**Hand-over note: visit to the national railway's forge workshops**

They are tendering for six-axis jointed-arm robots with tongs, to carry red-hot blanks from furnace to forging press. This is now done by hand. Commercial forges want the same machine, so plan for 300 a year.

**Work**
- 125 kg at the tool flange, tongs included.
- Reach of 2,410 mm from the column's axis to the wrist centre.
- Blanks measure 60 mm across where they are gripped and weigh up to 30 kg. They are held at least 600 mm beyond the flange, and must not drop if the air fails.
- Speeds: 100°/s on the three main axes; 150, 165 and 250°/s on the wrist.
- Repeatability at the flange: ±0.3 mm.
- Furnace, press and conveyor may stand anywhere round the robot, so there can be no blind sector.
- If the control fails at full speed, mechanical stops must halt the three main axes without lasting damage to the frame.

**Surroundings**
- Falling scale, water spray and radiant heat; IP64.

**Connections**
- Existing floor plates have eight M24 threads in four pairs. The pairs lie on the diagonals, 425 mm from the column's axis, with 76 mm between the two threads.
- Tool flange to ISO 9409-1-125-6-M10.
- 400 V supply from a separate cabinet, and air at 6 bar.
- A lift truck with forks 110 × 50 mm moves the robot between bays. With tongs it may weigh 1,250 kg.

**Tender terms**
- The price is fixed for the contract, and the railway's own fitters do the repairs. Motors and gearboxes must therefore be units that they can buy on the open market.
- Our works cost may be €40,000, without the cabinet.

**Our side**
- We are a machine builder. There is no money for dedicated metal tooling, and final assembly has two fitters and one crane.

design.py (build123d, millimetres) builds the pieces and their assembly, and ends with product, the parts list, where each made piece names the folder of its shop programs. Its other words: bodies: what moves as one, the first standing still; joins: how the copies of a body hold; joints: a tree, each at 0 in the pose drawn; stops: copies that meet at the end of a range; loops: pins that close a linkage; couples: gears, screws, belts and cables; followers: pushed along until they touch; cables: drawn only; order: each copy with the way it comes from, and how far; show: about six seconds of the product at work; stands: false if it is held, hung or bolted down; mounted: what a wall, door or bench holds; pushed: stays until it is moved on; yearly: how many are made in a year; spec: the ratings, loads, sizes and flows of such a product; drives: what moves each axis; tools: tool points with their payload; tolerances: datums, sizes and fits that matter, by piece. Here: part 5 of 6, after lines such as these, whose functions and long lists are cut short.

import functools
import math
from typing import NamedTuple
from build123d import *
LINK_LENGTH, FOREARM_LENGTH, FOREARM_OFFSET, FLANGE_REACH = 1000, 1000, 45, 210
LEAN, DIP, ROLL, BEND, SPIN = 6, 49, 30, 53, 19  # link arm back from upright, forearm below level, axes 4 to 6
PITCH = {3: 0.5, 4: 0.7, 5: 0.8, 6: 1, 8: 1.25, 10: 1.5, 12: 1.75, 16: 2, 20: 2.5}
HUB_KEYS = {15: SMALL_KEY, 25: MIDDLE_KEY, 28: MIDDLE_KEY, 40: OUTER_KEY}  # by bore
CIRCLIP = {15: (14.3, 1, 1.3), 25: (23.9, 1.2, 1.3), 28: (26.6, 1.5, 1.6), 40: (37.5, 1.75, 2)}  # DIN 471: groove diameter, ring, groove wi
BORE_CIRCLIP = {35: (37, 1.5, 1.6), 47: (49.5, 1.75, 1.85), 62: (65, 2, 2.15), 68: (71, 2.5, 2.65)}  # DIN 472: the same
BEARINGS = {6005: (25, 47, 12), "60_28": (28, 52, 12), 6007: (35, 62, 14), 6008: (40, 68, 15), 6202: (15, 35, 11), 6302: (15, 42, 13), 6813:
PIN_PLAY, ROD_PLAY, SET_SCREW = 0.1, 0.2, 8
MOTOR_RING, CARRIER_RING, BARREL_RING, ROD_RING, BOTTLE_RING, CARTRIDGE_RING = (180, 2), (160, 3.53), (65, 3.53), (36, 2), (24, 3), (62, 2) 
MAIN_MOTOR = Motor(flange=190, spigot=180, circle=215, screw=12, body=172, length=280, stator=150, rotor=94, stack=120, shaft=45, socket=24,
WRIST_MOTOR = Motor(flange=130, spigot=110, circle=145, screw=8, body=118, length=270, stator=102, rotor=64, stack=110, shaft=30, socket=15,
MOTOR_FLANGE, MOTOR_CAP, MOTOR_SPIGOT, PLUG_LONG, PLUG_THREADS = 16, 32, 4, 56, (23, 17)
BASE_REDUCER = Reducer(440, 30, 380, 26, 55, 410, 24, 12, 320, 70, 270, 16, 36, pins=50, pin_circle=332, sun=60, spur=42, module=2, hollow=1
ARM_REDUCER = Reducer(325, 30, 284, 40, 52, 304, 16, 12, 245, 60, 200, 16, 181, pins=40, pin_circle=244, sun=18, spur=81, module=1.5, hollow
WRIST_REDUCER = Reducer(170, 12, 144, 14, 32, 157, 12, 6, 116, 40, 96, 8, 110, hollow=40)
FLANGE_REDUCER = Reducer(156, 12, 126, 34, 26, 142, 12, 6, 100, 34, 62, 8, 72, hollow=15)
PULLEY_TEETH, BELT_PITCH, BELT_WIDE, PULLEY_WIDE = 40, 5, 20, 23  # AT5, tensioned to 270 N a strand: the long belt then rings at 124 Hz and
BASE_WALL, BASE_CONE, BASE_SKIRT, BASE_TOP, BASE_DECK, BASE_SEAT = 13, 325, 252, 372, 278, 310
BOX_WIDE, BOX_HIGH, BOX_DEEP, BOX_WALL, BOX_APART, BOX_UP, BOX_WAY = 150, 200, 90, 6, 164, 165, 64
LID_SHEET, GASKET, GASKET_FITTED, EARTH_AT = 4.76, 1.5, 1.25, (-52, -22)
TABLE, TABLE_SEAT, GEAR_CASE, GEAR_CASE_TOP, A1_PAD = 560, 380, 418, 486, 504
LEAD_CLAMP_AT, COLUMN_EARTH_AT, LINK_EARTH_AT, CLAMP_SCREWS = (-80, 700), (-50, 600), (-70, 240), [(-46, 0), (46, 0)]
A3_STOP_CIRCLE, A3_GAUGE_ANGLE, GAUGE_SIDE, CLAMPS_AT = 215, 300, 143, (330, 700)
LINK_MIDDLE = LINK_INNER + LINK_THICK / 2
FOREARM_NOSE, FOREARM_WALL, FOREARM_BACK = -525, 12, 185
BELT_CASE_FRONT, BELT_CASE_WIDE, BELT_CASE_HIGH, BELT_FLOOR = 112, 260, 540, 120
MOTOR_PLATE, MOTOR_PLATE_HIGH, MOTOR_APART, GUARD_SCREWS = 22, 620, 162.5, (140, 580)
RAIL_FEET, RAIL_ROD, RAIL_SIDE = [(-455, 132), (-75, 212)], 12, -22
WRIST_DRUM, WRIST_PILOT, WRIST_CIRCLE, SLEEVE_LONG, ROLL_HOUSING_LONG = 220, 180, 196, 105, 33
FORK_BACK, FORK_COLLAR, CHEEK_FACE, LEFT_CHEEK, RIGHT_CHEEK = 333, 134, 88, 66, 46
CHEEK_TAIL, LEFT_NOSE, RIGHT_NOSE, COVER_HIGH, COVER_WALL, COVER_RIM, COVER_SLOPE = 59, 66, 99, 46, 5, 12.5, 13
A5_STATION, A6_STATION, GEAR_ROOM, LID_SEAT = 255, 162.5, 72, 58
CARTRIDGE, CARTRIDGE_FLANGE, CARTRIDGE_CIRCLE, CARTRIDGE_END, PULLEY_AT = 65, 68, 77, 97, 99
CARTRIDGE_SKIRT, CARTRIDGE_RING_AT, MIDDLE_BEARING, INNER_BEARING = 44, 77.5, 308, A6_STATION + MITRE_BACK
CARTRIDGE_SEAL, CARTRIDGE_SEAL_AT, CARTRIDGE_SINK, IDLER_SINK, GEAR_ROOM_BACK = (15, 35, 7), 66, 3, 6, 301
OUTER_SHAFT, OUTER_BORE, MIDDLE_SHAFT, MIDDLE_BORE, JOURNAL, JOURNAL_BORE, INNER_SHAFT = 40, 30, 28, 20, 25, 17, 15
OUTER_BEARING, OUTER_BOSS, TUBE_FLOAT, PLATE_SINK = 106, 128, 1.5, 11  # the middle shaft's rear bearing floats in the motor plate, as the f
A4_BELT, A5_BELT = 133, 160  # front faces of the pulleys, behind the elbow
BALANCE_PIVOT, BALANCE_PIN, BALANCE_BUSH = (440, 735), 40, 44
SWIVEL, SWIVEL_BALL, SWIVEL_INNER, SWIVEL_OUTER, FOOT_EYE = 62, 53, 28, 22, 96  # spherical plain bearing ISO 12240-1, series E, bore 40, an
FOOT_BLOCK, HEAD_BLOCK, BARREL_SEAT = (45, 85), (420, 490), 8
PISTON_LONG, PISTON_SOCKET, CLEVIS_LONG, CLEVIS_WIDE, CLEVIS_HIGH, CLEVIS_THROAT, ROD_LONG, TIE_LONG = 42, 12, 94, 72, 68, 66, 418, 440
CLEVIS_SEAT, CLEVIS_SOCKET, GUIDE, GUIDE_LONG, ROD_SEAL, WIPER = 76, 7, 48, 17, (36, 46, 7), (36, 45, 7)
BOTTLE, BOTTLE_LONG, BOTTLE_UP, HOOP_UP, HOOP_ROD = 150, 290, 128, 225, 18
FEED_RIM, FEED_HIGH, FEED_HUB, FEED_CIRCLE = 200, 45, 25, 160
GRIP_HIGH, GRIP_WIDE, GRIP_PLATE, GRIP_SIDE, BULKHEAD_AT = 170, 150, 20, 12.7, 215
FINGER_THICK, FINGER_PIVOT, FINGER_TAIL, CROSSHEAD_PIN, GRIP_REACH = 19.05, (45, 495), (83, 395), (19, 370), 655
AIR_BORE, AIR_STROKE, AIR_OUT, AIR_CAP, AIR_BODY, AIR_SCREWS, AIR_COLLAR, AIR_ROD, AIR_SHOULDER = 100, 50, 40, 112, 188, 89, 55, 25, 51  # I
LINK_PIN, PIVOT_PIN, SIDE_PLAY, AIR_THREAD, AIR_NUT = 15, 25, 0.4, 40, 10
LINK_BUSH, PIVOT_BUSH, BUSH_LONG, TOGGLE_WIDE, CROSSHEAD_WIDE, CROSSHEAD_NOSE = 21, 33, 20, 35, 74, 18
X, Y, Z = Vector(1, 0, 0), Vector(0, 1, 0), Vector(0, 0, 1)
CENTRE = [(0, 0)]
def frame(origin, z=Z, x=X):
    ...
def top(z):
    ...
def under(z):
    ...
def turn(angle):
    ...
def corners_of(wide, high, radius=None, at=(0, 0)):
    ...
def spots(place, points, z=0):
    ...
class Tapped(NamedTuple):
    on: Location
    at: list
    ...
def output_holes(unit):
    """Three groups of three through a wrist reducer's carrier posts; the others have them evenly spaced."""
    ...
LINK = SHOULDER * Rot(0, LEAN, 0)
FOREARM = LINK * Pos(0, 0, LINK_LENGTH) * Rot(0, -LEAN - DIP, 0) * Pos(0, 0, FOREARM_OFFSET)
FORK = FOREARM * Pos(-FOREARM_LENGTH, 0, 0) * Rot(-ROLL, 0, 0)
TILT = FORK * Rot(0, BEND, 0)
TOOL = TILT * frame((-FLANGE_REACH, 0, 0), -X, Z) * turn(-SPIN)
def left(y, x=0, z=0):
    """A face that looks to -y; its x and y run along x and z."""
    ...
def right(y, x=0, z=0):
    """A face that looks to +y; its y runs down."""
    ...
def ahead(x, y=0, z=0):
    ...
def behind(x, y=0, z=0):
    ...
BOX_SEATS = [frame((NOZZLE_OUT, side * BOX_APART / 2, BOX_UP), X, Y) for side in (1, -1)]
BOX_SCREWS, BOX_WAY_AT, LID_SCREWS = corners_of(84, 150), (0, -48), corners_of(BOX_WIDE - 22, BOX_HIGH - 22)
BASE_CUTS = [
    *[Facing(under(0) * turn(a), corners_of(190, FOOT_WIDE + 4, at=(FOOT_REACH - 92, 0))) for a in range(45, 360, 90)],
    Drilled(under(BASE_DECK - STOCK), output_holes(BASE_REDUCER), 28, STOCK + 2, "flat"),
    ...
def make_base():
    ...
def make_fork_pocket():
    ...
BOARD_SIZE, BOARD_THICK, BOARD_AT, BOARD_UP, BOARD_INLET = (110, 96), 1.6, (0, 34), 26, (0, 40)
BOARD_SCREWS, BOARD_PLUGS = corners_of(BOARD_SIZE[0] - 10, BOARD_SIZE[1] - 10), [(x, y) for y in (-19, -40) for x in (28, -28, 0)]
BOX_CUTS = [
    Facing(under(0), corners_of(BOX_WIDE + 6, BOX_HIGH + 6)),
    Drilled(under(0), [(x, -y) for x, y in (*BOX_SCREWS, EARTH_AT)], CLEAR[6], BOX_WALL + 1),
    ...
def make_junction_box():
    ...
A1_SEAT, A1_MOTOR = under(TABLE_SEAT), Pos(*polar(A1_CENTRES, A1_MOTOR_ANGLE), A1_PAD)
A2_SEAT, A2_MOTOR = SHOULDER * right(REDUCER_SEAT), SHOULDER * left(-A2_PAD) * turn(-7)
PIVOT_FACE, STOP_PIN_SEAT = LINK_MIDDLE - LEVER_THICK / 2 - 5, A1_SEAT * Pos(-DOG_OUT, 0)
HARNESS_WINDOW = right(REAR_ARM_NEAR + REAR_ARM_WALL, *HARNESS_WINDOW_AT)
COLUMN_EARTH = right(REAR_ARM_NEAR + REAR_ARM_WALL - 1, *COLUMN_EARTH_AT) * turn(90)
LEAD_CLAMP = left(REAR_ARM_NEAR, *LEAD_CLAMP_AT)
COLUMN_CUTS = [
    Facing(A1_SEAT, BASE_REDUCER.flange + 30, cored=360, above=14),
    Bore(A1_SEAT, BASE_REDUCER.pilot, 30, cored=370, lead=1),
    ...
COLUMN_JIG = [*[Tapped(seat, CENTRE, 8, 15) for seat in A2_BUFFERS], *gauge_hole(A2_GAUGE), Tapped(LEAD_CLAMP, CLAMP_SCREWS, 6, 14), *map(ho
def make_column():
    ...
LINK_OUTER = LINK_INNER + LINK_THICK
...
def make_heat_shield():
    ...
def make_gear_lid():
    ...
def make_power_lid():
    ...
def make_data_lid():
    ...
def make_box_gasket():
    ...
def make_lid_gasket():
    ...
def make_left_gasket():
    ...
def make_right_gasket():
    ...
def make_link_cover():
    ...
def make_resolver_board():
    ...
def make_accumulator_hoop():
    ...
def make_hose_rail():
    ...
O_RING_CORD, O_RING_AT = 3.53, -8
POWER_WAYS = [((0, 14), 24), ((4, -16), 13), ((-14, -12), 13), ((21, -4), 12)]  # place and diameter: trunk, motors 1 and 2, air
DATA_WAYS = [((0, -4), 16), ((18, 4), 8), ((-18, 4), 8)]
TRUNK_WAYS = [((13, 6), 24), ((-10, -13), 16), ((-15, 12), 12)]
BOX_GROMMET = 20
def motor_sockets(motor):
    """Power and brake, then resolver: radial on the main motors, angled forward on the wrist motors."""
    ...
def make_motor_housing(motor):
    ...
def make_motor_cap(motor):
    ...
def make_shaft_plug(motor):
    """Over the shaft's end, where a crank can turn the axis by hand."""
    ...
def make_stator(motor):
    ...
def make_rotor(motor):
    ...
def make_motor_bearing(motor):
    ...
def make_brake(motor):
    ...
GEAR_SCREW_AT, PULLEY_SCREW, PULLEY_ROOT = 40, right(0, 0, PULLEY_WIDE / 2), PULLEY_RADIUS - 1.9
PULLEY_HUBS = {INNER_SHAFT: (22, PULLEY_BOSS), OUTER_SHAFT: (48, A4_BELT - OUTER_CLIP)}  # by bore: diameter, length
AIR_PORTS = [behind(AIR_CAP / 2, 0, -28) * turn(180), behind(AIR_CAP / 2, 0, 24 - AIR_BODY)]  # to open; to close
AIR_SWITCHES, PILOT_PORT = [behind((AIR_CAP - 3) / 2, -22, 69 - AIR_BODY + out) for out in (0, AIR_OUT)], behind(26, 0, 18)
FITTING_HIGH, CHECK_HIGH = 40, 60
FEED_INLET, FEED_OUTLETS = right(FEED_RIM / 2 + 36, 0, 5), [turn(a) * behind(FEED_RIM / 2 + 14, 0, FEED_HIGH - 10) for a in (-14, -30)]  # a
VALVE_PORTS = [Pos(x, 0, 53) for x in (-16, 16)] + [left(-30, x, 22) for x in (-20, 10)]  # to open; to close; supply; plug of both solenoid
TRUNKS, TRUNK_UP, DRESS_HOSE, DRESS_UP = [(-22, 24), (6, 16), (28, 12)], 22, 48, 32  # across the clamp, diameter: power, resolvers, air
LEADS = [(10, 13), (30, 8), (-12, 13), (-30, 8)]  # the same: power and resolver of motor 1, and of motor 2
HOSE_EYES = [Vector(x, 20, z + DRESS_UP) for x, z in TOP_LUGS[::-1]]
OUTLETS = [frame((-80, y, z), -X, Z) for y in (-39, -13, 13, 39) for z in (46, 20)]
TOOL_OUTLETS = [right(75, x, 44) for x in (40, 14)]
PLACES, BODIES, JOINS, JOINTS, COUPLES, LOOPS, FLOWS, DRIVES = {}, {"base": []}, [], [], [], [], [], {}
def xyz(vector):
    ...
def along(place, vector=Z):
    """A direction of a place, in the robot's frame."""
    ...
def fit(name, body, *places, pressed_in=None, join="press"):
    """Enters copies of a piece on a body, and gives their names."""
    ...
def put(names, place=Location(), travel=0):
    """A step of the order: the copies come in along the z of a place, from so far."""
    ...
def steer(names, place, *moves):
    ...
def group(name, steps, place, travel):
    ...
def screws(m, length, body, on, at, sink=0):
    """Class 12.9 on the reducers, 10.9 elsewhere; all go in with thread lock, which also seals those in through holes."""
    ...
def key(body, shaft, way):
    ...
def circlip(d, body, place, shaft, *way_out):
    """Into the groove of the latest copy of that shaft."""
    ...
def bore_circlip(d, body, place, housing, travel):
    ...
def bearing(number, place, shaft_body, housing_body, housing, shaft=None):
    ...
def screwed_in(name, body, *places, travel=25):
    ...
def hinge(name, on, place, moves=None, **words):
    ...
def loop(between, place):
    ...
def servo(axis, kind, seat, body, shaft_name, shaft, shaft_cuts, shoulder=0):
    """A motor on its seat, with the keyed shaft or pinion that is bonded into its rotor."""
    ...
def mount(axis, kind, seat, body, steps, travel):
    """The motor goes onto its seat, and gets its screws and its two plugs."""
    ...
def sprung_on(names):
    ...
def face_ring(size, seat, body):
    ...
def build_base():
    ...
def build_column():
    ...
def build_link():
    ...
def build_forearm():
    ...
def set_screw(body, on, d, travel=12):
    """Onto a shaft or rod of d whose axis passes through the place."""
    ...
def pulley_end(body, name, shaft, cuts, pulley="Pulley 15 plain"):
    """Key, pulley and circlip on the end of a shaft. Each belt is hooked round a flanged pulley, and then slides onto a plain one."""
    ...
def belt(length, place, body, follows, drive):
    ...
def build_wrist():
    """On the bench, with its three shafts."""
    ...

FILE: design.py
def build_wrist_drive():
    forearm, plate_at = ["Forearm-1"], FOREARM * behind(FOREARM_BACK)
    outer_hub, middle_hub = SHAFTS * top(A4_BELT), SHAFTS * under(A5_BELT + PULLEY_WIDE)
    steps = [put(fit("Wrist sleeve", "forearm", NOSE), NOSE, 20), screws(10, 60, "forearm", NOSE * top(SLEEVE_LONG), SLEEVE_SCREWS, 65),
             *group("wrist", build_wrist(), NOSE, 900),
             *[steer(fit("Screw M10x40", "forearm", *spots(NOSE, at, SLEEVE_LONG + ROLL_HOUSING_LONG - 11)), FORK, -53 * X, side * 200 * Z) for at, side in ((ROLL_SCREWS[:4], 1), (ROLL_SCREWS[4:], -1))],
             circlip(OUTER_SHAFT, "outer shaft", SHAFTS * top(OUTER_BEARING - CIRCLIP[OUTER_SHAFT][1]), "Outer shaft", along(SHAFTS, 130 * Z)),
             put(bearing(6008, SHAFTS * top(OUTER_BEARING), "outer shaft", "forearm", forearm, ["Outer shaft-1"]), SHAFTS, 130),
             key("outer shaft", SHAFTS, OUTER_DRIVE[1][1]), bore_circlip(68, "forearm", FOREARM * behind(OUTER_CLIP), forearm, 130)]
    for name, cheek, nose in (("Left", FORK * left(-CHEEK_FACE), LEFT_NOSE), ("Right", FORK * right(CHEEK_FACE), RIGHT_NOSE)):
        cover = cheek * top(GASKET_FITTED)
        steps += [put(fit(f"{name} gasket", "fork", cheek), cheek, 50), put(fit(f"{name} cover", "fork", cover), cheek, 50), screws(5, 20, "fork", cover * top(COVER_HIGH), cover_screws(nose), COVER_HIGH - 10)]
    steps += [put(fit("Pulley 40", "outer shaft", outer_hub), SHAFTS, 110), set_screw("outer shaft", outer_hub * PULLEY_SCREW, OUTER_SHAFT, 20),
              key("middle shaft", SHAFTS, MIDDLE_DRIVE[1][0]), put(fit("Pulley 28", "middle shaft", middle_hub), SHAFTS, 70), set_screw("middle shaft", middle_hub * PULLEY_SCREW, MIDDLE_SHAFT, 24),
              circlip(MIDDLE_SHAFT, "middle shaft", SHAFTS * top(FOREARM_BACK - CIRCLIP[MIDDLE_SHAFT][1]), "Middle shaft", along(SHAFTS, 50 * Z)),
              put(bearing("60_28", SHAFTS * top(FOREARM_BACK), "middle shaft", "forearm", None, ["Middle shaft-1"]), SHAFTS, 60)]
    motors = []
    for axis, side, face, data, driven in (("A4", 1, A4_BELT, A4_MOTOR_SHAFT, "outer shaft"), ("A5", -1, A5_BELT, A5_MOTOR_SHAFT, "middle shaft")):
        run = FOREARM * frame((face + PULLEY_END, 0, side * MOTOR_APART), -X, -side * Z)
        shaft = run * turn(PULLEY_PHASE)
        motor = servo(axis, WRIST_MOTOR, WRIST_MOTORS[side], "forearm", f"{axis} motor shaft", shaft, data[1], data[0].outside[0][1]) + pulley_end(f"{axis} rotor", f"{axis} motor shaft", shaft, data[1])
        steps += [belt(525, run * top(PULLEY_AT), "forearm", f"{axis} rotor", driven)]
        motors += mount(axis, WRIST_MOTOR, WRIST_MOTORS[side], "forearm", motor, 90)
    direct = servo("A6", WRIST_MOTOR, WRIST_MOTORS[0], "forearm", None, SHAFTS * under(FOREARM_BACK + MOTOR_PLATE - WRIST_MOTOR.nose), None)
    return [*steps, key("inner shaft", SHAFTS, INNER_DRIVE[1][1]), put(fit("Dowel 10x20", "forearm", *spots(plate_at, PLATE_DOWELS, -10), pressed_in=forearm), plate_at, 20),
            put(fit("Motor plate", "forearm", plate_at), plate_at, 50), screws(8, 25, "forearm", plate_at * top(MOTOR_PLATE), PLATE_SCREWS, PLATE_SINK),
            *motors, *mount("A6", WRIST_MOTOR, WRIST_MOTORS[0], "forearm", direct, 40),
            put(fit("Guard", "forearm", FOREARM), plate_at, 300), screws(8, 40, "forearm", FOREARM * ahead(FOREARM_BACK), corners_of(*GUARD_SCREWS[::-1])),
            put(fit("Forearm cap", "forearm", FOREARM * HAND_SEAT, pressed_in=forearm), FOREARM * HAND_SEAT, 20),
            put(fit("Belt cap", "forearm", *[FOREARM * seat for seat in BELT_CAPS], pressed_in=forearm), right(0), 20)]


def build_counterbalance():
    pivot, trunnion = right(LINK_MIDDLE, *BALANCE_PIVOT), right(PIVOT_FACE, *BALANCE_PIVOT)
    reach = LEVER_EYE_AT.position - pivot.position
    at = frame(pivot.position, reach, Y.cross(reach))
    FLOWS.append({"of": "oil", "bar": 111, "in": xyz((at * Pos(-24, 0, HEAD_BLOCK[0] - 10)).position), "out": xyz((at * Pos(BOTTLE_UP, 0, HEAD_BLOCK[0] - 60)).position), "bore": 8})  # charged to 85 bar with the link arm upright
    clevis = at * frame((0, 0, reach.length), Y, Z)
    rod = at * top(reach.length - CLEVIS_LONG + CLEVIS_SOCKET - ROD_LONG)
    piston = rod * top(PISTON_SOCKET - PISTON_LONG)
    slack = (piston.position - at.position).length
    hinge("balancer", "column", pivot)
    JOINTS.append({"name": "ram", "type": "slide", "on": "balancer", "moves": "ram", "at": xyz((at * top(GUIDE_AT + GUIDE_LONG / 2)).position), "axis": xyz(along(at)),
                   "range": [round(FOOT_BLOCK[1] - BARREL_SEAT - slack, 1), round(PISTON_END - PISTON_LONG - slack, 1)]})
    loop(["ram", "link"], LEVER_EYE_AT)
    foot, head = fit("Balancer foot", "balancer", at), fit("Balancer head", "balancer", at)
    ram = [put(fit("Piston", "ram", piston)), sprung_on(fit("Piston seal", "ram", piston)), sprung_on(fit(f"O-ring {ROD_RING[0]}", "ram", piston * top(ROD_RING_AT))),
           put(fit("Piston rod", "ram", rod), at, 20), screws(16, 40, "ram", piston * under(0), CENTRE, 16)]
    gland = [put(head), put(fit("Seal 36x46x7", "balancer", at * under(GUIDE_AT + GUIDE_LONG + ROD_SEAL[2] + 1), pressed_in=head), at, -60), put(fit("Rod guide", "balancer", at * top(GUIDE_AT), pressed_in=head), at, -60),
             put(fit("Wiper", "balancer", at * top(HEAD_BLOCK[1] - WIPER[2]), pressed_in=head), at, 20), face_ring(BARREL_RING, at * under(BARREL_END), "balancer")]
    unit = [put(foot), put(fit("Swivel inner ring", "column", pivot) + fit("Swivel outer ring", "balancer", pivot, pressed_in=foot), pivot, 50), bore_circlip(SWIVEL, "balancer", pivot * top(SWIVEL_OUTER / 2), foot, 20),
            put(fit("Balancer barrel", "balancer", at), at, 20), put(fit("Tie rod", "balancer", *spots(at, TIE_RODS, HEAD_BLOCK[1] + 12)), at, 30), *group("ram", ram, at, 330),
            *group("gland", gland, at, 140), put(fit("Nut M10", "balancer", *spots(at, TIE_RODS, HEAD_BLOCK[1])), at, 20),
            put(fit("Rod clevis", "ram", clevis), at, 20), screws(16, 40, "ram", clevis * behind(-CLEVIS_THROAT), CENTRE, CLEVIS_SEAT - CLEVIS_THROAT),
            face_ring(BOTTLE_RING, at * BOTTLE_SEAT, "balancer"), *screwed_in("Accumulator", "balancer", at * BOTTLE_SEAT, travel=18), *screwed_in("Oil plug", "balancer", at * behind(HEAD_TOP, 0, OIL_WAY)),
            *screwed_in("Fill coupling", "balancer", at * FILL_PORT), *screwed_in("Pressure gauge", "balancer", at * GAUGE_PORT), *screwed_in("Breather", "balancer", at * BREATHER),
            put(fit("Accumulator hoop", "balancer", at), at * behind(0), 30), set_screw("balancer", at * HOOP_SCREWS[1], HOOP_ROD),
            steer(fit("Set screw M5x8", "balancer", at * HOOP_SCREWS[0] * top(HOOP_ROD / 2 + SET_SCREW)), at, 16 * Z, 15 * X, 120 * Y)]
    return [put(fit("Trunnion pin", "column", trunnion, pressed_in=["Column-1"]), trunnion, 80), {"group": "counterbalance", "steps": unit},
            {**put(["@counterbalance"], pivot, 130), "turn": {"at": xyz(pivot.position), "axis": [0, 1, 0], "angle": 14}},
            put(fit("Lever pin", "ram", LEVER_EYE_AT), LEVER_EYE_AT, -90), circlip(BALANCE_PIN, "ram", LEVER_EYE_AT * top(CLEVIS_WIDE / 2 + 0.3), "Lever pin", Vector(60, 0, -150), 300 * Y),
            set_screw("ram", clevis * CLEVIS_SCREW, BALANCE_PIN, 20),
            circlip(BALANCE_PIN, "column", trunnion * top(SWIVEL_END), "Trunnion pin")]

def build_harness():
    power, data = BOX_SEATS
    board, lid_at = data * Pos(*BOARD_AT, BOARD_UP), BOX_DEEP + GASKET_FITTED
    steps = []
    for seat, name in zip(BOX_SEATS, ("Power", "Data")):
        box, floor = fit("Junction box", "base", seat), seat * top(BOX_WALL)
        steps += [put(box, seat, 20), screws(6, 16, "base", floor, BOX_SCREWS), put(fit(f"{name} grommet", "base", floor * Pos(*BOX_WAY_AT), pressed_in=box), seat, 110),
                  put(fit("Earth lug", "base", seat * EARTH_LUG), seat, 90), screws(6, 16, "base", seat * EARTH_LUG * top(1.7), CENTRE)]
    for name, body, place, holder in (("Tube", "column", top(TUBE_SHOULDER + TUBE[0].outside[-1][1]), "Cable tube-1"), ("Tube", "column", under(TUBE_SHOULDER + TUBE[0].start), "Cable tube-1"),
                                      ("Trunk", "column", HARNESS_WINDOW, "Column-1"), ("Trunk", "forearm", FOREARM * HARNESS_ENTRY, "Forearm-1")):
        steps += [put(fit(f"{name} grommet", body, place, pressed_in=[holder]), place, 22)]
    steps += [put(fit("Standoff", "base", *spots(board, BOARD_SCREWS, BOX_WALL - BOARD_UP)), board, 90), put(fit("Resolver board", "base", board), board, 70), screws(3, 8, "base", board * top(BOARD_THICK), BOARD_SCREWS)]
    for seat, name, holes in ((power, "Power", POWER_SCREWS), (data, "Data", DATA_SCREWS)):
        face = seat * top(lid_at + LID_SHEET)
        lid = [put(fit(f"{name} lid", "base", seat * top(lid_at))), put(fit(f"{name} socket", "base", face), face, 25), screws(4, 8, "base", face * top(4), holes)]
        if seat is power:
            lid += [put(fit("Air inlet", "base", face * Pos(*AIR_INLET_AT)), face, 25), put(fit("Inlet nut", "base", face * Pos(*AIR_INLET_AT) * under(-LID_SHEET)), face, -25)]
        steps += [put(fit("Box gasket", "base", seat * top(BOX_DEEP)), seat, 10), *group(f"{name} lid", lid, seat, 30), screws(5, 16, "base", face, LID_SCREWS)]
    for body, seat in (("column", COLUMN_EARTH), ("link", LINK * LINK_EARTH)):
        steps += [put(fit("Earth lug", body, seat), seat, 20), screws(6, 12, body, seat * top(1.7), CENTRE)]
    for name, body, seats, holes, high in (("Lead clamp", "column", [LEAD_CLAMP], CLAMP_SCREWS, 2 * TRUNK_UP), ("Harness clamp", "link", [LINK * seat for seat in LINK_CLAMPS], CLAMP_SCREWS, 2 * TRUNK_UP),
                                           ("Hose clamp", "forearm", [FOREARM * seat for seat in HOSE_SEATS], HOSE_SCREWS, 2 * DRESS_UP), ("Distributor", "forearm", [FOREARM * DISTRIBUTOR_SEAT], HOSE_SCREWS, 64)):
        for seat in seats:
            steps += [put(fit(name, body, seat), seat, 20), screws(6, 25, body, seat * top(high), holes, high - 13)]
    hose = fit("Dress hose", "forearm", FOREARM)
    JOINS.extend([hose[0], f"Hose clamp-{k}", "clamp"] for k in (1, 2))
    return [*steps, put(fit("Hose rail", "forearm", FOREARM * Pos(0, RAIL_SIDE)), FOREARM, 40), *[set_screw("forearm", FOREARM * place, RAIL_ROD) for place in RAIL_SCREWS], {"put": hose, "in_place": "threaded"}]


def bushed(name, body, place, travel, *eyes):
    """A piece of the tongs gets its bushes (bore, outside, place) on the press, and then goes in."""
    piece = fit(name, body, place)
    return group(piece[0].lower(), [put(piece), *[put(fit(f"Bush {bore}x{outside}x{BUSH_LONG}", body, eye, pressed_in=piece), eye, 25) for bore, outside, eye in eyes]], GRIP, travel)


def build_gripper():
    middle, bulkhead, shield = GRIP * frame((0, 0, 0), Y, Z), GRIP * top(BULKHEAD_AT), GRIP * behind(GRIP_HIGH / 2)
    JOINTS.append({"name": "grip", "type": "slide", "on": "flange", "moves": "crosshead", "at": xyz(bulkhead.position), "axis": xyz(along(GRIP)), "range": [-AIR_OUT, AIR_STROKE - AIR_OUT]})
    DRIVES["grip"] = fit("Air cylinder", "flange", bulkhead) + fit("Air cylinder rod", "crosshead", bulkhead * top(AIR_OUT))
    works = [put(DRIVES["grip"] + fit("Cylinder switch", "flange", *[bulkhead * slot for slot in AIR_SWITCHES])),
             put(fit("Bulkhead", "flange", bulkhead), GRIP, 130), screws(10, 35, "flange", bulkhead * top(GRIP_PLATE), corners_of(AIR_SCREWS, AIR_SCREWS)),
             put(fit("Rod nut", "crosshead", bulkhead * top(AIR_OUT + AIR_SHOULDER)), GRIP, 45),
             *bushed("Crosshead", "crosshead", middle * Pos(CROSSHEAD_PIN[1], 0), 35,
                     *[(LINK_PIN, LINK_BUSH, middle * cheek(z) * Pos(CROSSHEAD_PIN[1], side * CROSSHEAD_PIN[0])) for cheek, z in zip((under, top), FINGER_LAYERS) for side in (-1, 1)]),
             *screwed_in("Air fitting", "flange", bulkhead * AIR_PORTS[0]), *screwed_in("Check valve", "flange", bulkhead * AIR_PORTS[1])]
    spacers, pivots = [], []
    slant = math.degrees(math.atan2(FINGER_TAIL[0] - CROSSHEAD_PIN[0], FINGER_TAIL[1] - CROSSHEAD_PIN[1]))
    for name, half in (("upper", middle), ("lower", middle * Rot(180, 0, 0))):
        knee, tail, pivot = (half * Pos(z, x) for x, z in (CROSSHEAD_PIN, FINGER_TAIL, FINGER_PIVOT))
        toggle, jaw = f"{name} toggle", f"{name} jaw"
        hinge(toggle, "crosshead", knee)
        hinge(jaw, "flange", pivot)
        loop([toggle, jaw], tail)
        works += [*bushed("Toggle link", toggle, knee * turn(slant) * top(-FINGER_THICK / 2), 45, *[(LINK_PIN, LINK_BUSH, eye) for eye in (knee, tail)]),
                  put(fit("Toggle pin", "crosshead", knee), half, -70), circlip(LINK_PIN, "crosshead", knee * turn(180) * top(FINGER_PACK / 2 + 0.3), "Toggle pin"),
                  *[step for z in FINGER_LAYERS for step in bushed("Finger", jaw, half * top(z - FINGER_THICK / 2), 45, (LINK_PIN, LINK_BUSH, tail * top(z)), (PIVOT_PIN, PIVOT_BUSH, pivot * top(z)))],
                  put(fit("Toggle pin", jaw, tail), half, -70), circlip(LINK_PIN, jaw, tail * top(FINGER_PACK / 2 + 0.3), "Toggle pin")]
        spacers += [put(fit("Inner spacer", "flange", pivot * top(-BUSH_LONG / 2)) + fit("Outer spacer", "flange", pivot * top(-GRIP_WIDE / 2), pivot * under(GRIP_WIDE / 2)), half * right(0), 60)]
        pivots += [put(fit("Pivot pin", "flange", pivot), half, -180), circlip(PIVOT_PIN, "flange", pivot * top(GRIP_WIDE / 2 + GRIP_SIDE + 0.3), "Pivot pin")]
    sides = [middle * top(GRIP_WIDE / 2), middle * under(-GRIP_WIDE / 2)]
    works += [*[put(fit("Side plate", "flange", side), side, 20) for side in sides], put(fit("Gripper base", "flange", GRIP), GRIP, -30)]
    for side in sides:
        works += [put(fit("Dowel 10x20", "flange", *spots(side, at, -10), pressed_in=[block]), side, 30) for at, block in ((SIDE_PINS[:2], "Gripper base-1"), (SIDE_PINS[2:], "Bulkhead-1"))]
        works += [screws(8, 25, "flange", side * top(GRIP_SIDE), SIDE_HOLES)]
        pivots += [set_screw("flange", side * place, PIVOT_PIN, 20) for place in PIVOT_SCREWS]
    top_side = [put(fit("Heat shield", "flange", shield), shield, 40), screws(6, 16, "flange", shield * top(LID_SHEET), SHIELD_HOLES), put(fit("Valve", "flange", VALVE), VALVE, 20), screws(4, 16, "flange", VALVE * top(40), VALVE_SCREWS, 28)]
    feed = fit("Feed-through rotor", "flange", TOOL) + fit("Feed-through stator", "tilt", TOOL * turn(SPIN))
    return [put(fit("Dowel 10x20", "flange", *spots(TOOL, TOOL_PIN_AT, -10), pressed_in=["Tool flange-1"]), TOOL, 20), put(feed, TOOL, 100),
            screws(10, 25, "flange", GRIP, TOOL_SCREWS, FEED_HIGH - 11), screws(5, 20, "tilt", TILT * TILT_PADS[1] * top(12), PAD_SCREWS),
            put(fit("Dowel 10x20", "flange", *spots(GRIP, TOOL_PIN_AT, -10), pressed_in=feed), GRIP, 20),
            *group("tongs", works + spacers + pivots + top_side, GRIP, 40),
            *[steer(fit("Screw M10x25", "flange", GRIP * Pos(x, y, GRIP_PLATE - 9)), GRIP, 39.5 * Z, math.copysign(120, x) * X) for x, y in GRIP_SCREWS]]


LONG_MITRE_BACK, GRIP = MIDDLE_BEARING - A5_STATION, TOOL * top(FEED_HIGH)
PULLEY_PHASE, SHAFT_PHASE = 22.5, 45  # turns at which the teeth of pulleys, belts and mitre gears all mesh
LEVER_EYE_AT, WRIST, NOSE = LINK * left(LINK_MIDDLE, *LEVER_AT), FOREARM * Pos(-FOREARM_LENGTH, 0, 0), FOREARM * ahead(FOREARM_NOSE)
SHAFTS = FOREARM * Rot(-SHAFT_PHASE, 0, 0) * frame((0, 0, 0), X, Y)
WRIST_MOTORS = {side: FOREARM * frame((FOREARM_BACK + MOTOR_PLATE, 0, side * MOTOR_APART), X, -Y) for side in (1, 0, -1)}
VALVE = GRIP * behind(GRIP_HIGH / 2 + LID_SHEET, VALVE_SIDE, VALVE_AT) * turn(180)
EARTH_LUG = Pos(*EARTH_AT, BOX_WALL) * turn(-90)
ORDER = [*build_base(), *build_column(), *build_link(), *build_forearm(), *build_wrist_drive(), *build_counterbalance(), *build_harness(), *build_gripper()]


# ================================================================ cables and hoses
def way(body, place, *points):
    """Points of a cable on one body, each a position and a direction in the frame of a place."""
    return [[body, xyz((place * Pos(at)).position), xyz(along(place, Vector(toward).normalized()))] for at, toward in points]


def cable(d, *ways, finish="black rubber"):
    return {"d": d, "finish": finish, "through": sum(ways, [])}


def into_plug(body, seat, kind, k):
    return way(body, seat * motor_sockets(kind)[k], ((0, 0, PLUG_LONG), -Z))


def up_the_tube(box, start, k, in_tube):
    """From a socket or the board, through the box's grommet, round a slack loop in the base, to the top of the cable tube.
    Nothing grips it on the 1.5 m from that grommet to the column's grommet or clamp, so axis 1 twists it by some 125 degrees a metre."""
    (x, y, _), (u, v), side = Vector(BOX_WAY_AT) + Vector((POWER_WAYS, DATA_WAYS)[box][k][0]), in_tube, 1 - 2 * box
    return (way("base", BOX_SEATS[box], *start, ((x, y, BOX_WALL + 4), -Z), ((x, y, -BOX_GROMMET), -Z))
            + way("base", Location(), ((-80, 200 * side - v, 100 - u), -X), ((side * v - 210, 100 * side, 100 - u), -side * Y), ((-110, v, 105 - u), (1, 0, 0.2)), ((u, v, BASE_DECK - 40), Z))
            + way("column", Location(), ((u, v, A1_PAD + 5), Z)))


def through_the_clamp(k):
    """From the top of the cable tube to the clamp that keeps the twist of axis 1 from the plugs of motors 1 and 2."""
    across = LEADS[k][0]
    onward = [((-100 + 14 * k, -36 - 22 * k, 785 + 22 * k), (-0.4, -1, 0)), ((-130, -107 - 44 * k, 714), -Z)] if k < 2 else [((-100 - 14 * (k - 2), -90, 835 + 40 * (k - 2)), -Y)]
    return way("column", LEAD_CLAMP, *[((across, end, TRUNK_UP), Y) for end in (-16, 16)]) + way("column", Location(), *onward)


def up_the_link(k):
    """Through the rear arm's grommet, under the counterbalance, round the shoulder and through both clamps."""
    across, lane, out, (u, v) = TRUNKS[k][0], 26 * (k - 1), LINK_OUTER + 3 + TRUNK_UP, TRUNK_WAYS[k][0]
    return (way("column", HARNESS_WINDOW, ((u - 25 + 24 * bool(k), 80 - 20 * bool(k), v - 100), -Y), ((u, v, -BOX_GROMMET), Z), ((u, v, 4), Z), ((u, v + 80, 150), Z), ((u, v + 85, 245), Z))
            + way("link", LINK, ((130, 470 + lane, -190 + lane), (-1, 0, 0.2)), ((across, 420, 40), (0, -0.3, 1)), *[((across, out, at + end), Z) for at in CLAMPS_AT for end in (-16, 16)]))


def round_the_elbow(k):
    """A loop beside the link arm's head opens with axis 3; then inside the forearm, under its shafts, to the back of the distributor."""
    across, (u, v) = TRUNKS[k][0], TRUNK_WAYS[k][0]
    radius, side = ELBOW_LOOP + across, DISTRIBUTOR_SEAT.position.Y + v - 4
    return (way("link", LINK, ((across, 395, LINK_LENGTH - 20), Z), ((-ELBOW_LOOP, 405, LINK_LENGTH - 20 + radius), -X), ((-ELBOW_LOOP - radius, 400, LINK_LENGTH - 20), -Z))
            + way("forearm", FOREARM * HARNESS_ENTRY, ((u, v, 40), -Z), ((u, v, -BOX_GROMMET - 4), -Z))
            + way("forearm", FOREARM, ((-260, side, u - 90), (1, 0, -0.6)), ((-90, side, u - 98), X))
            + way("forearm", FOREARM * DISTRIBUTOR_SEAT, ((v - 4, u, -58), Z), ((v - 2, u, 10), Z)))


def to_the_wrist(k):
    """Air, then the gripper's lead: from the distributor through the guard and the dress hose, and on in the fire sleeve."""
    side, lane, (rear, front) = BELT_CASE_WIDE / 2 + 12, 12 * k, (eye + (12 * k - 5) * Y for eye in HOSE_EYES)
    return (way("forearm", FOREARM * DISTRIBUTOR_SEAT * TOOL_OUTLETS[k], ((0, 0, 0), Z))
            + way("forearm", FOREARM, ((158 + lane, 118, -306), (0.4, 1, 0.3)), ((FOREARM_BACK + 15, side + lane, -232), (1, 0, 0.6)), ((300 + lane, 100, -130), Z), ((300 + lane, 100, 130), Z),
                  ((FOREARM_BACK + 15, side + lane, 225), (-1, 0, 0.6)), ((135 - lane, 95, 295), (-0.3, -1, 0)),
                  (rear + 50 * X, -X), (rear - 20 * X, -X), ((rear + front) / 2, front - rear + 90 * X), (front + 20 * X, -X))
            + past_the_wrist(12 * k - 5))


def past_the_wrist(aside=0):
    """A loop of 1.4 m to the feed-through, which lets axis 4 wind it once round the wrist either way."""
    mouth = HOSE_EYES[1] - 70 * X + aside * Y
    return (way("forearm", FOREARM, (mouth, -X), (mouth + Vector(-150, 190, -120), (-0.1, 0.6, -1)), (mouth + Vector(-310, 380, -450), (-1, 0.1, 0)))
            + way("tilt", TOOL * turn(SPIN) * FEED_INLET, ((0, 150, 170 + aside), -Y), ((0, -aside, 0), -Z)))


def to_the_valve(k):
    """From an outlet of the feed-through, over the back of the heat shield."""
    return way("flange", TOOL * FEED_OUTLETS[k], ((0, 0, 0), Z)) + way("flange", GRIP, ((150 - 14 * k, -42 - 22 * k, 36), Z))


def earth_wire(box, terminal):
    return cable(4, way("base", BOX_SEATS[box] * EARTH_LUG, ((18, 0, 2.75), X), ((36, 0, 22), Z)), way("base", BOX_SEATS[box], (terminal, Z)), finish="green plastic")


def motor_lead(outlet, seat, kind, k):
    """From the distributor to a motor's plug; those of the wrist motors cross the foot of the belt case and run on inside the guard."""
    plug, gland = (FOREARM.inverse() * seat * motor_sockets(kind)[k] * top(PLUG_LONG)).position, (DISTRIBUTOR_SEAT * OUTLETS[outlet]).position
    side, cross = -BELT_CASE_WIDE / 2 - 12 - 10 * (outlet % 2), -176 - 11 * (outlet // 2)
    if kind is MAIN_MOTOR:
        points = [((gland.X + 50, -150, gland.Z), (1, -0.6, 0.2)), ((plug.X + 45, plug.Y, plug.Z - 50), Z)]
    else:
        points = [((gland.X + 35, side + 10, gland.Z + 25), (1, -0.4, 1)), ((FOREARM_BACK, side, cross), X)]
        points += [((plug.X - 40, -108 + 9 * outlet, z), Z) for z in (-110, plug.Z - 45) if plug.Z > -100]
    return cable((13 if kind is MAIN_MOTOR else 10, 7)[k], way("forearm", FOREARM, (gland, -Y), *points), into_plug("forearm", seat, kind, k))


def from_board(x, y):
    """Up from a plug, and over toward the box's way."""
    x, y = BOARD_AT[0] + x, BOARD_AT[1] + y
    return [((x, y, BOARD_UP + 8), Z), ((0.7 * x, (y + BOX_WAY_AT[1]) / 2, BOARD_UP + 36), -Y)]


SOCKET_BACK, ELBOW_LOOP, TRUNK_END = BOX_DEEP - 12, 125, Vector(0, BOX_WAY_AT[1] - 4, BOARD_UP)
ARM_MOTORS = [(WRIST_MOTORS[side], WRIST_MOTOR) for side in (1, 0, -1)] + [(FOREARM * A3_MOTOR, MAIN_MOTOR)]
CABLES = [
    cable(24, up_the_tube(0, [((0, -34, SOCKET_BACK), -Z)], 0, (-14, 14)), up_the_link(0), round_the_elbow(0)),
    cable(16, up_the_tube(1, [(TRUNK_END, -Z)], 0, (12, 20)), up_the_link(1), round_the_elbow(1)),
    cable(13, up_the_tube(0, [((8, -52, SOCKET_BACK), -Z)], 1, (2, -24)), through_the_clamp(0), into_plug("column", A1_MOTOR * turn(180), MAIN_MOTOR, 0)),
    cable(8, up_the_tube(1, from_board(*BOARD_PLUGS[0]), 1, (18, -16)), through_the_clamp(1), into_plug("column", A1_MOTOR * turn(180), MAIN_MOTOR, 1)),
    cable(13, up_the_tube(0, [((-8, -52, SOCKET_BACK), -Z)], 2, (-20, -12)), through_the_clamp(2), into_plug("column", A2_MOTOR, MAIN_MOTOR, 0)),
    cable(8, up_the_tube(1, from_board(*BOARD_PLUGS[1]), 2, (-4, -8)), through_the_clamp(3), into_plug("column", A2_MOTOR, MAIN_MOTOR, 1)),
    cable(5, way("base", BOX_SEATS[1], from_board(*BOARD_INLET)[0], ((0, 0, SOCKET_BACK + 4), Z))),
    *[cable(5, way("base", BOX_SEATS[1], *from_board(*plug), (TRUNK_END + Vector(core), -Z))) for plug, core in zip(BOARD_PLUGS[2:], ((0, -4), (4, 0), (-4, 0), (0, 4)))],
    *[motor_lead(2 * j + k, seat, kind, k) for j, (seat, kind) in enumerate(ARM_MOTORS) for k in (0, 1)],
    cable(12, up_the_tube(0, [((*AIR_INLET_AT, SOCKET_BACK), -Z)], 3, (22, 2)), up_the_link(2), round_the_elbow(2)),
    earth_wire(0, (-10, 20, SOCKET_BACK)), earth_wire(1, (-7, 0, SOCKET_BACK + 4)),
    cable(5, way("column", COLUMN_EARTH, ((18, 0, 2.75), X), ((60, -20, 60), Z), ((65, -50, 245), Z)), way("link", LINK, ((130, 420, -230), (-1, 0, 0.2)), ((-55, 420, 40), (0, -0.3, 1))),
          way("link", LINK * LINK_EARTH, ((18, 0, 2.75), -X)), finish="green plastic"),
    cable(12, to_the_wrist(0)), cable(7, to_the_wrist(1)), cable(26, past_the_wrist()),
    cable(12, to_the_valve(0), way("flange", VALVE * VALVE_PORTS[2], ((0, 0, 0), -Z))), cable(6, to_the_valve(1), way("flange", VALVE * VALVE_PORTS[3], ((0, 0, 0), -Z))),
    *[cable(3, to_the_valve(1), way("flange", GRIP * top(BULKHEAD_AT) * slot, ((-9, 0, 36), -Z), ((-9, 0, 1), -Z))) for slot in AIR_SWITCHES],
    *[cable(10, way("flange", VALVE * outlet, ((0, 0, 0), Z)), way("flange", GRIP * top(BULKHEAD_AT) * port, ((26 - 16 * side, 24 * side, 118), (16 * side - 26, -24 * side, 0)), ((0, 0, high), -Z)))
      for outlet, port, high, side in zip(VALVE_PORTS, AIR_PORTS, (FITTING_HIGH, CHECK_HIGH), (1, -1))],
    cable(4, *[way("flange", GRIP * top(BULKHEAD_AT) * port * PILOT_PORT, ((0, 0, 0), toward)) for port, toward in zip(AIR_PORTS, (Z, -Z))]),
]

# ================================================================ the pieces
ORANGE, BLACK, SILVER = "#f26a12 paint", "#16171a paint", "#b9bcc0 paint"
IRON, CAST_ALLOY, ALLOY, MILD, C45, CRMO, STAINLESS = "ductile iron", "aluminium A356", "aluminium 6061-T6", "mild steel S235", "steel C45", "alloy steel 42CrMo4", "stainless steel 304"


def thread(place, d, depth, pitch=0, male=False):
    return {"male": male, "d": d, "pitch": pitch or PITCH[d], "from": xyz(place.position), "to": xyz((place * top(-depth)).position)}


def made(name, material, finish, cuts=()):
    threads = [thread(place, cut.m, cut.depth, cut.fine) for cut in cuts if isinstance(cut, Tapped) for place in spots(cut.on, cut.at)]
    return {name: {"folder": name.lower().replace(" ", "_"), "material": material, "finish": finish, **({"threads": threads} if threads else {})}}


def bought(what, grams, material="alloy steel", finish="bright steel", **words):
    return {"bought": what, "material": material, "finish": finish, "grams": grams, **words}


def rubber(what, grams, **words):
    return bought(what, grams, "rubber FKM", "black rubber", **words)


def tapped(on, at, d, depth, pitch=0):
    return [thread(place, d, depth, pitch) for place in spots(on, at)]


def stud(d, length, pitch=0):
    return [thread(Location(), d, length, pitch, male=True)]


def motor_parts(size, kind, what, *grams):
    looks = {"housing": ("aluminium", BLACK), "cap": ("aluminium", "#24282e paint"), "shaft plug": ("steel", "zinc steel"), "stator": ("electrical steel and copper", "copper"),
             "rotor": ("steel", "bright steel"), "bearing": ("bearing steel", "ground steel"), "brake": ("steel", "blackened steel"), "resolver": ("steel", "zinc steel")}
    parts = {f"{size} motor {part}": bought(what, g, *look) for (part, look), g in zip(looks.items(), grams)}
    parts[f"{size} motor housing"]["threads"] = [thread(socket * top(10), d, 10, 1, male=True) for socket, d in zip(motor_sockets(kind), PLUG_THREADS)]
    return parts


def reducer_parts(size, unit, what, **grams):
    parts = {f"{size} reducer {part.replace('_', ' ')}": bought(what, g, finish="blackened steel" if part == "case" else "ground steel") for part, g in grams.items()}
    if unit is not WRIST_REDUCER:
        parts[f"{size} reducer carrier"]["threads"] = tapped(top(unit.face), output_holes(unit), unit.out_screw, 28 if unit.pins else 19)
    if "sun" in grams:
        parts[f"{size} reducer sun"]["threads"] = tapped(under(-CENTRE_GEAR_AT), CENTRE_SCREWS, 6, 11.8)
    return parts


def bearing_parts(number):
    bore, outside, wide = BEARINGS[number]
    name, grams = f"deep groove ball bearing {number}-2RS, {bore} x {outside} x {wide}".replace("_", "/"), (outside**2 - bore**2) * wide / 230
    return {f"{part} ring {number}": {"bought": f"BEARING {number}"} if number in (6005, 6202) else bought(name, round(share * grams), "bearing steel", "ground steel") for part, share in (("Inner", 0.25), ("Outer", 0.75))}


def finish_bored(bore):
    return f"bore {bore} H7 with keyway {HUB_KEYS[bore][0]} to DIN 6885-1"


def pulley_name(bore):
    hub = "hub {} x {}".format(*PULLEY_HUBS[bore]) if bore in PULLEY_HUBS else "no hub"
    return f"steel timing pulley AT5, 40 teeth, 20 mm belt, {hub}, {finish_bored(bore)}"


AIR_CYLINDER = "ISO 15552 air cylinder, bore 100, stroke 50, heat-resistant seals, two piston sensors, 4712 N at 6 bar"
FEED_THROUGH = "rotary feed-through for a robot flange of size 125, one air way and ten slip rings 24 V 1 A"
PIECES = {
    **made("Base", IRON, BLACK, BASE_CUTS), **made("Column", IRON, ORANGE, COLUMN_CUTS + COLUMN_JIG), **made("Link arm", IRON, ORANGE, LINK_CUTS + LINK_JIG),
    **made("Forearm", CAST_ALLOY, ORANGE, FOREARM_CUTS + FOREARM_JIG), **made("Guard", CAST_ALLOY, BLACK, GUARD_CUTS), **made("Fork", CAST_ALLOY, SILVER, FORK_CUTS + FORK_JIG),
    **made("Left cover", CAST_ALLOY, SILVER), **made("Right cover", CAST_ALLOY, SILVER), **made("Tilting body", IRON, SILVER, TILT_CUTS),
    **made("Junction box", CAST_ALLOY, BLACK, BOX_CUTS), **made("Balancer foot", IRON, BLACK, FOOT_CUTS + FOOT_JIG),
    **{name: entry for axis in ("A1", "A2", "A3") for name, entry in made(f"{axis} pinion", "case-hardening steel 16MnCr5", "bright steel").items()},
    **made("Centre gear", CRMO, "bright steel"), **made("Cable tube", C45, "bright steel"), **made("Wrist sleeve", ALLOY, SILVER, SLEEVE[1]), **made("Roll housing", ALLOY, SILVER, ROLL_HOUSING[1]),
    **made("Tool flange", CRMO, "nickel", TOOL_FLANGE[1]), **made("Bearing cartridge", ALLOY, "aluminium"), **made("Cross shaft", CRMO, "bright steel"), **made("A5 input shaft", CRMO, "bright steel"),
    **made("A4 motor shaft", CRMO, "bright steel"), **made("A5 motor shaft", CRMO, "bright steel"),
    **made("Outer shaft", CRMO, "bright steel"), **made("Middle shaft", CRMO, "bright steel"), **made("Inner shaft", "hardened shaft steel", "ground steel"), **made("Middle journal", CRMO, "ground steel"),
    **{name: entry for side in ("Left", "Right", "Lid") for name, entry in made(f"{side} gasket", "rubber FKM", "black rubber").items()},
    **made("Stop pin", CRMO, "blackened steel"), **made("Stop rod", CRMO, "blackened steel", STOP_ROD[1]), **made("Stop dog", C45, "blackened steel"), **made("Lever pin", CRMO, "blackened steel"), **made("Trunnion pin", CRMO, "blackened steel"),
    **made("Piston", "cast iron", "bright steel"), **made("Rod guide", "phosphor bronze", "bronze"), **made("Balancer barrel", "structural steel S355", BLACK),
    **made("Piston rod", "hardened shaft steel", "chrome", PISTON_ROD[1]), **made("Balancer head", C45, BLACK, BALANCER_HEAD[3] + HEAD_JIG), **made("Rod clevis", C45, "blackened steel", ROD_CLEVIS[3]), **made("Accumulator hoop", MILD, BLACK),
    **made("Motor plate", ALLOY, ORANGE, WRIST_MOTOR_PLATE[3]), **made("Link cover", MILD, ORANGE), **made("Gear lid", "aluminium 5052-H32", SILVER), **made("Hose rail", STAINLESS, "stainless steel"),

    **made("Power lid", MILD, BLACK, POWER_LID[3]), **made("Data lid", MILD, BLACK, DATA_LID[3]), **made("Box gasket", "rubber NBR", "black rubber"), **made("Resolver board", "FR4", "green plastic"),
    **made("Gripper base", MILD, "blackened steel", GRIPPER_BASE[3]), **made("Bulkhead", MILD, "blackened steel", BULKHEAD[3]), **made("Crosshead", C45, "blackened steel", CROSSHEAD[3]),
    **made("Side plate", MILD, "blackened steel", SIDE_JIG), **made("Finger", STAINLESS, "blackened steel"), **made("Toggle link", STAINLESS, "blackened steel"), **made("Heat shield", STAINLESS, "stainless steel", SHIELD_CUTS),
    **made("Pivot pin", CRMO, "blackened steel"), **made("Toggle pin", CRMO, "blackened steel"), **made("Outer spacer", C45, "blackened steel"), **made("Inner spacer", C45, "blackened steel"),
    **made("Crush tube", "aluminium 5052-H32", "aluminium"), **made("Roll gauge holder", ALLOY, SILVER, ROLL_HOLDER[3]), **made("Flange gauge holder", ALLOY, SILVER, FLANGE_HOLDER[3]),
    **made("Stop rod cap", C45, "blackened steel"), **made("Crush cup", "aluminium 5052-H32", BLACK), **made("Fork pocket", "structural steel S355", BLACK),

    **motor_parts("Main", MAIN_MOTOR, "brushless servo motor 400 V 6.6 kW, 27 N m, with 24 V holding brake 45 N m, resolver and thermistor", 6800, 700, 25, 9000, 7000, 380, 2900, 250),
    **motor_parts("Wrist", WRIST_MOTOR, "brushless servo motor 400 V 2.2 kW, 7.5 N m, with 24 V holding brake 12 N m, resolver and thermistor", 3000, 380, 12, 3600, 3000, 170, 1350, 250),
    **reducer_parts("Base", BASE_REDUCER, "hollow cycloidal reducer, 36 to 1, 3100 N m, with its main bearings", case=19500, ring_pins=1100, carrier=36500, bearing=2400, disc=6800, crankshaft=1250, sun=1600),
    **reducer_parts("Arm", ARM_REDUCER, "cycloidal reducer, 181 to 1, 4200 N m, with its main bearings", case=12500, ring_pins=1220, carrier=18900, bearing=1000, disc=5150, crankshaft=2000),
    **reducer_parts("Wrist", WRIST_REDUCER, "sealed hollow cycloidal reducer, 110 to 1, 650 N m, with its crossed roller output bearing and input bore 40 with keyway 12 to DIN 6885-1", case=2300, carrier=3150, input=440, crossed_rollers=155),
    **reducer_parts("Flange", FLANGE_REDUCER, "sealed cycloidal reducer, 72 to 1, 380 N m, with its output bearing", case=2650, carrier=3500, input=250),
    **{name: entry for number in BEARINGS for name, entry in bearing_parts(number).items()},
    **{name: {"bought": name.replace("Screw", "ISO4762")} for name in PLACES if name.startswith("Screw")},
    "Set screw M5x8": {"bought": "ISO4026 M5x8"}, "Nut M10": {"bought": "ISO4032 M10"}, "Inlet nut": {"bought": "ISO4035 M16x1.5"}, "Rod nut": {"bought": "ISO4035 M20x1.5"},
    "Tie rod": {"bought": f"ROD M10x{TIE_LONG}"}, "Dowel 10x20": {"bought": "ISO2338 10x20"},
    **{f"O-ring {d}": {"bought": f"ORING {d}x{cord}"} for d, cord in ((276, O_RING_CORD), (372, O_RING_CORD), MOTOR_RING, CARRIER_RING, BARREL_RING, ROD_RING, BOTTLE_RING, CARTRIDGE_RING)},
    **{f"Circlip {d}": bought(f"shaft circlip DIN 471 {d} x {thick}", round(d * d / 270, 1), "spring steel", "blackened steel") for d, (_, thick, _) in CIRCLIP.items()},
    **{f"Bore circlip {d}": bought(f"bore circlip DIN 472 {d} x {thick}", round(d * d / 400, 1), "spring steel", "blackened steel") for d, (_, thick, _) in BORE_CIRCLIP.items()},
    "Key 5x5x16": bought("round-ended feather key 5 x 5 x 16", 3, C45), "Key 5x5x22": bought("round-ended feather key 5 x 5 x 22", 4.1, C45), "Key 8x7x32": bought("round-ended feather key 8 x 7 x 32", 13, C45),
    "Key 8x5x22": bought("thin round-ended feather key 8 x 5 x 22, ISO 2491", 6.4, C45), "Key 12x6x28": bought("thin round-ended feather key 12 x 6 x 28, ISO 2491", 14.4, C45),
    "Friction shim": bought("diamond-coated friction shim 115 x 58 x 0.1, with nine holes 9", 5.6, "spring steel", "nickel"),
    **{f"Needle {part}": bought("sealed drawn cup needle bearing HK1516-2RS, 15 x 21 x 16, greased for life", grams, "bearing steel") for part, grams in (("cup", 9.5), ("cage", 5.5))},
    **{f"Mitre gear {bore}": bought(f"hardened mitre gear, module 2.5, 24 teeth, hub {bore + 17} stepped to {bore + 6}, {finish_bored(bore)}, tapped M5", 260,
                                    threads=tapped(right(bore / 2 + 8.5, 0, GEAR_SCREW_AT), CENTRE, 5, 8.5)) for bore in (INNER_SHAFT, JOURNAL)},
    "Pulley 15": bought(pulley_name(INNER_SHAFT), 500, C45), "Pulley 15 plain": bought(pulley_name(INNER_SHAFT) + ", without flanges", 490, C45),
    **{f"Pulley {bore}": bought(pulley_name(bore) + ", tapped M5", grams, C45, threads=tapped(PULLEY_SCREW * top(PULLEY_ROOT), CENTRE, 5, PULLEY_ROOT - bore / 2)) for bore, grams in ((MIDDLE_SHAFT, 420), (OUTER_SHAFT, 350))},
    **{f"Belt {long}": bought(f"timing belt AT5, 20 wide, endless, {long} long", round(long / 15), "rubber", "black rubber", flexible=True) for long in (525, 710)},
    **{"Seal {}x{}x{}".format(*size): rubber("rotary shaft seal {} x {} x {}, FKM".format(*size), grams) for *size, grams in ((80, 100, 10, 45), (65, 85, 8, 32), (35, 62, 7, 25), (28, 47, 7, 14), (*CARTRIDGE_SEAL, 9), (*TUBE_SEAL, 1.3))},
    "Seal 36x46x7": rubber("hydraulic rod seal 36 x 46 x 7, 400 bar", 5), "Piston seal": rubber("hydraulic piston seal 63 x 53 x 7.4, 400 bar", 9),
    "Idler": bought("eccentric belt tensioner, roller 40 x 23 on sealed bearings, for M8", 170), "Bush 40x44x40": bought("self-lubricating bronze sleeve 40 x 44 x 40", 88, "bronze", "bronze"),
    **{f"Bush {bore}x{outside}x{BUSH_LONG}": bought(f"self-lubricating graphite-plugged bronze sleeve {bore} x {outside} x {BUSH_LONG}, CuZn25Al5, 100 MPa, to 300 C", grams, "bronze", "bronze")
       for bore, outside, grams in ((LINK_PIN, LINK_BUSH, 24), (PIVOT_PIN, PIVOT_BUSH, 52))},
    "Buffer cap": rubber("push-in sealing cap 33", 9), "Buffer 20x8": rubber("rubber stop buffer 20 x 8, stud M5", 8, threads=stud(5, 5.5)), "Stop sleeve": rubber("rubber buffer ring 54 x 40 x 8", 15),
    "Drum cap": rubber("push-in sealing cap 46", 16), "Forearm cap": rubber("push-in sealing cap 76", 38), **dict.fromkeys(("Flange cap", "Belt cap"), rubber("push-in sealing cap 30", 8)),
    "Power grommet": rubber("split cable grommet with strain relief, for a 64 hole, ways 24, 13, 13, 12", 80), "Data grommet": rubber("split cable grommet with strain relief, for a 64 hole, ways 16, 8, 8", 95),
    "Tube grommet": rubber("push-in edge grommet for a 70 hole", 18),
    "Trunk grommet": rubber("split cable grommet with strain relief, for a 64 hole, ways 24, 16, 12", 82), "Earth lug": bought("bare ring terminal 6 mm2, M6", 2.1, "copper, tinned", "tin"),
    "Oil plug": bought("screw plug DIN908 M16x1.5 with seal, hexagon socket 8", 22, MILD, "zinc steel", threads=stud(16, 12, 1.5)),
    "Gauge cartridge": bought("mastering gauge cartridge M10 with sprung pin, capped", 22, "stainless steel", "stainless steel", threads=stud(10, 8)),
    "Accumulator": bought("nitrogen accumulator 3.5 l, 250 bar, M22x1.5, with gas valve and bursting disc", 7600, "steel", BLACK, threads=stud(22, 16, 1.5)),
    "Pressure gauge": bought("back-entry pressure gauge 50, 0 to 250 bar, glycerine filled, M12x1.5 with seal", 160, "stainless steel", "stainless steel", threads=stud(12, 12, 1.5)),
    "Fill coupling": bought("self-closing hydraulic test and fill coupling, 630 bar, M12x1.5 with seal, capped", 70, "steel", "zinc steel", threads=stud(12, 12, 1.5)),
    "Breather": bought("sintered breather filter M10x1", 14, "bronze", "bronze", threads=stud(10, 8, 1)), "Wiper": rubber("metal-cased rod wiper 36 x 45 x 7", 12),
    **{f"Swivel {side} ring": bought("spherical plain bearing GE40-UK-2RS, 40 x 62 x 28, sealed, maintenance-free", 160, "bearing steel", "ground steel") for side in ("inner", "outer")},
    "Air cylinder": bought(AIR_CYLINDER, 3300, "aluminium", "#3a3d42 paint", threads=tapped(top(0), corners_of(AIR_SCREWS, AIR_SCREWS), 10, 16) + [thread(port, 20.96, 10, 1.814) for port in AIR_PORTS]),
    "Air cylinder rod": bought(AIR_CYLINDER, 1500, "steel", "chrome", threads=[thread(top(AIR_SHOULDER + AIR_THREAD), 20, AIR_THREAD, 1.5, male=True)]),
    "Cylinder switch": bought(AIR_CYLINDER, 2, "PA6", "black plastic"), "Check valve": bought("pilot-operated check valve G1/2, 10 mm tube", 220, "brass", "nickel", threads=stud(20.96, 9, 1.814)),
    "Feed-through rotor": bought(FEED_THROUGH, 2700, "aluminium", "#3a3d42 paint", threads=tapped(top(FEED_HIGH), GRIP_SCREWS, 10, 17)), "Feed-through stator": bought(FEED_THROUGH, 900, "aluminium", "#3a3d42 paint"),
    "Air fitting": bought("push-in fitting G1/2, 10 mm tube, with a 4 mm branch", 95, "brass", "nickel", threads=stud(20.96, 9, 1.814)), "Air inlet": bought("bulkhead push-in fitting M16x1.5, 12 mm tube", 55, "brass", "nickel", threads=stud(16, 18, 1.5)),
    "Valve": bought("5/2 double solenoid valve 24 V 3 W, with fittings and silencers", 520, "aluminium", "#55595f paint"),
    "Motor plug": bought("keyed power plug M23, 630 V 30 A, IP67", 110, "zinc", "nickel", threads=tapped(under(0), CENTRE, PLUG_THREADS[0], 11, 1)),
    "Resolver plug": bought("keyed signal plug M17, screened, IP67", 65, "zinc", "nickel", threads=tapped(under(0), CENTRE, PLUG_THREADS[1], 11, 1)),
    "Distributor": bought("harness distributor box with terminals, sealed rear entry and ten glands, IP65", 1100, "aluminium", BLACK),
    "Power socket": bought("heavy-duty bulkhead connector size 24 B, 36 poles and earth, 500 V 40 A", 420, "aluminium", "grey paint"), "Data socket": bought("flange socket M23, 9 poles", 70, "zinc", "nickel"),
    "Standoff": bought("male-female hexagon standoff M3 x 20 + 5, brass", 4, "brass", "nickel", threads=stud(3, 5) + tapped(top(BOARD_UP - BOX_WALL), CENTRE, 3, 8)),
    "Harness clamp": bought("three-way cable clamp 24, 16, 12", 110, "PA6", "black plastic"), "Lead clamp": bought("four-way cable clamp 13, 8, 13, 8", 125, "PA6", "black plastic"), "Hose clamp": bought("conduit clamp 48", 105, "PA6", "black plastic"),
    "Dress hose": bought("heat-resistant protective hose 48 x 40", 330, "rubber EPDM", "black rubber", flexible=True),
}


def copies(name, piece):
    return [place * piece for place in PLACES[name]]


if __name__ == "__main__":
    assembly = Compound(children=[
        *copies("Base", make_base()),  # Base
        *copies("Column", make_column()),  # Column
        *copies("Link arm", make_link_arm()),  # Link arm
        *copies("Forearm", make_forearm()),  # Forearm
        *copies("Guard", make_guard()),  # Guard
        *copies("Fork", make_fork()),  # Fork
        *copies("Left cover", make_left_cover()),  # Left cover
        *copies("Right cover", make_right_cover()),  # Right cover
        *copies("Tilting body", make_tilting_body()),  # Tilting body
        *copies("Junction box", make_junction_box()),  # Junction box
        *copies("Balancer foot", make_balancer_foot()),  # Balancer foot
        *copies("A1 pinion", make_a1_pinion()),  # A1 pinion
        *copies("A2 pinion", make_a2_pinion()),  # A2 pinion
        *copies("A3 pinion", make_a3_pinion()),  # A3 pinion
        *copies("Centre gear", make_centre_gear()),  # Centre gear
        *copies("Cable tube", make_cable_tube()),  # Cable tube
        *copies("Wrist sleeve", make_wrist_sleeve()),  # Wrist sleeve
        *copies("Roll housing", make_roll_housing()),  # Roll housing
        *copies("Tool flange", make_tool_flange()),  # Tool flange
        *copies("Bearing cartridge", make_bearing_cartridge()),  # Bearing cartridge
        *copies("Cross shaft", make_cross_shaft()),  # Cross shaft
        *copies("A5 input shaft", make_a5_input_shaft()),  # A5 input shaft
        *copies("A4 motor shaft", make_a4_motor_shaft()),  # A4 motor shaft
        *copies("A5 motor shaft", make_a5_motor_shaft()),  # A5 motor shaft
        *copies("Outer shaft", make_outer_shaft()),  # Outer shaft
        *copies("Middle shaft", make_middle_shaft()),  # Middle shaft
        *copies("Inner shaft", make_inner_shaft()),  # Inner shaft
        *copies("Middle journal", make_middle_journal()),  # Middle journal
        *copies("Left gasket", make_left_gasket()),  # Left gasket
        *copies("Right gasket", make_right_gasket()),  # Right gasket
        *copies("Lid gasket", make_lid_gasket()),  # Lid gasket
        *copies("Stop pin", make_stop_pin()),  # Stop pin
        *copies("Stop rod", make_stop_rod()),  # Stop rod
        *copies("Stop dog", make_stop_dog()),  # Stop dog
        *copies("Lever pin", make_lever_pin()),  # Lever pin
        *copies("Trunnion pin", make_trunnion_pin()),  # Trunnion pin
        *copies("Piston", make_piston()),  # Piston
        *copies("Rod guide", make_rod_guide()),  # Rod guide
        *copies("Balancer barrel", make_balancer_barrel()),  # Balancer barrel
        *copies("Piston rod", make_piston_rod()),  # Piston rod
        *copies("Balancer head", make_balancer_head()),  # Balancer head
        *copies("Rod clevis", make_rod_clevis()),  # Rod clevis
        *copies("Accumulator hoop", make_accumulator_hoop()),  # Accumulator hoop
        *copies("Motor plate", make_motor_plate()),  # Motor plate
        *copies("Link cover", make_link_cover()),  # Link cover
        *copies("Gear lid", make_gear_lid()),  # Gear lid
        *copies("Hose rail", make_hose_rail()),  # Hose rail
        *copies("Power lid", make_power_lid()),  # Power lid
        *copies("Data lid", make_data_lid()),  # Data lid
        *copies("Box gasket", make_box_gasket()),  # Box gasket
        *copies("Resolver board", make_resolver_board()),  # Resolver board
        *copies("Gripper base", make_gripper_base()),  # Gripper base
        *copies("Bulkhead", make_bulkhead()),  # Bulkhead
        *copies("Crosshead", make_crosshead()),  # Crosshead
        *copies("Side plate", make_side_plate()),  # Side plate
        *copies("Finger", make_finger()),  # Finger
        *copies("Toggle link", make_toggle_link()),  # Toggle link
        *copies("Heat shield", make_heat_shield()),  # Heat shield
        *copies("Pivot pin", make_pivot_pin()),  # Pivot pin
        *copies("Toggle pin", make_toggle_pin()),  # Toggle pin
        *copies("Outer spacer", make_outer_spacer()),  # Outer spacer
        *copies("Inner spacer", make_inner_spacer()),  # Inner spacer
        *copies("Crush tube", make_crush_tube()),  # Crush tube
        *copies("Roll gauge holder", make_roll_gauge_holder()),  # Roll gauge holder
        *copies("Flange gauge holder", make_flange_gauge_holder()),  # Flange gauge holder
        *copies("Stop rod cap", make_stop_rod_cap()),  # Stop rod cap
        *copies("Crush cup", make_crush_cup()),  # Crush cup
        *copies("Fork pocket", make_fork_pocket()),  # Fork pocket
        *copies("Main motor housing", make_motor_housing(MAIN_MOTOR)),  # Main motor housing
        *copies("Main motor cap", make_motor_cap(MAIN_MOTOR)),  # Main motor cap
        *copies("Main motor shaft plug", make_shaft_plug(MAIN_MOTOR)),  # Main motor shaft plug
        *copies("Main motor stator", make_stator(MAIN_MOTOR)),  # Main motor stator
        *copies("Main motor rotor", make_rotor(MAIN_MOTOR)),  # Main motor rotor
        *copies("Main motor bearing", make_motor_bearing(MAIN_MOTOR)),  # Main motor bearing
        *copies("Main motor brake", make_brake(MAIN_MOTOR)),  # Main motor brake
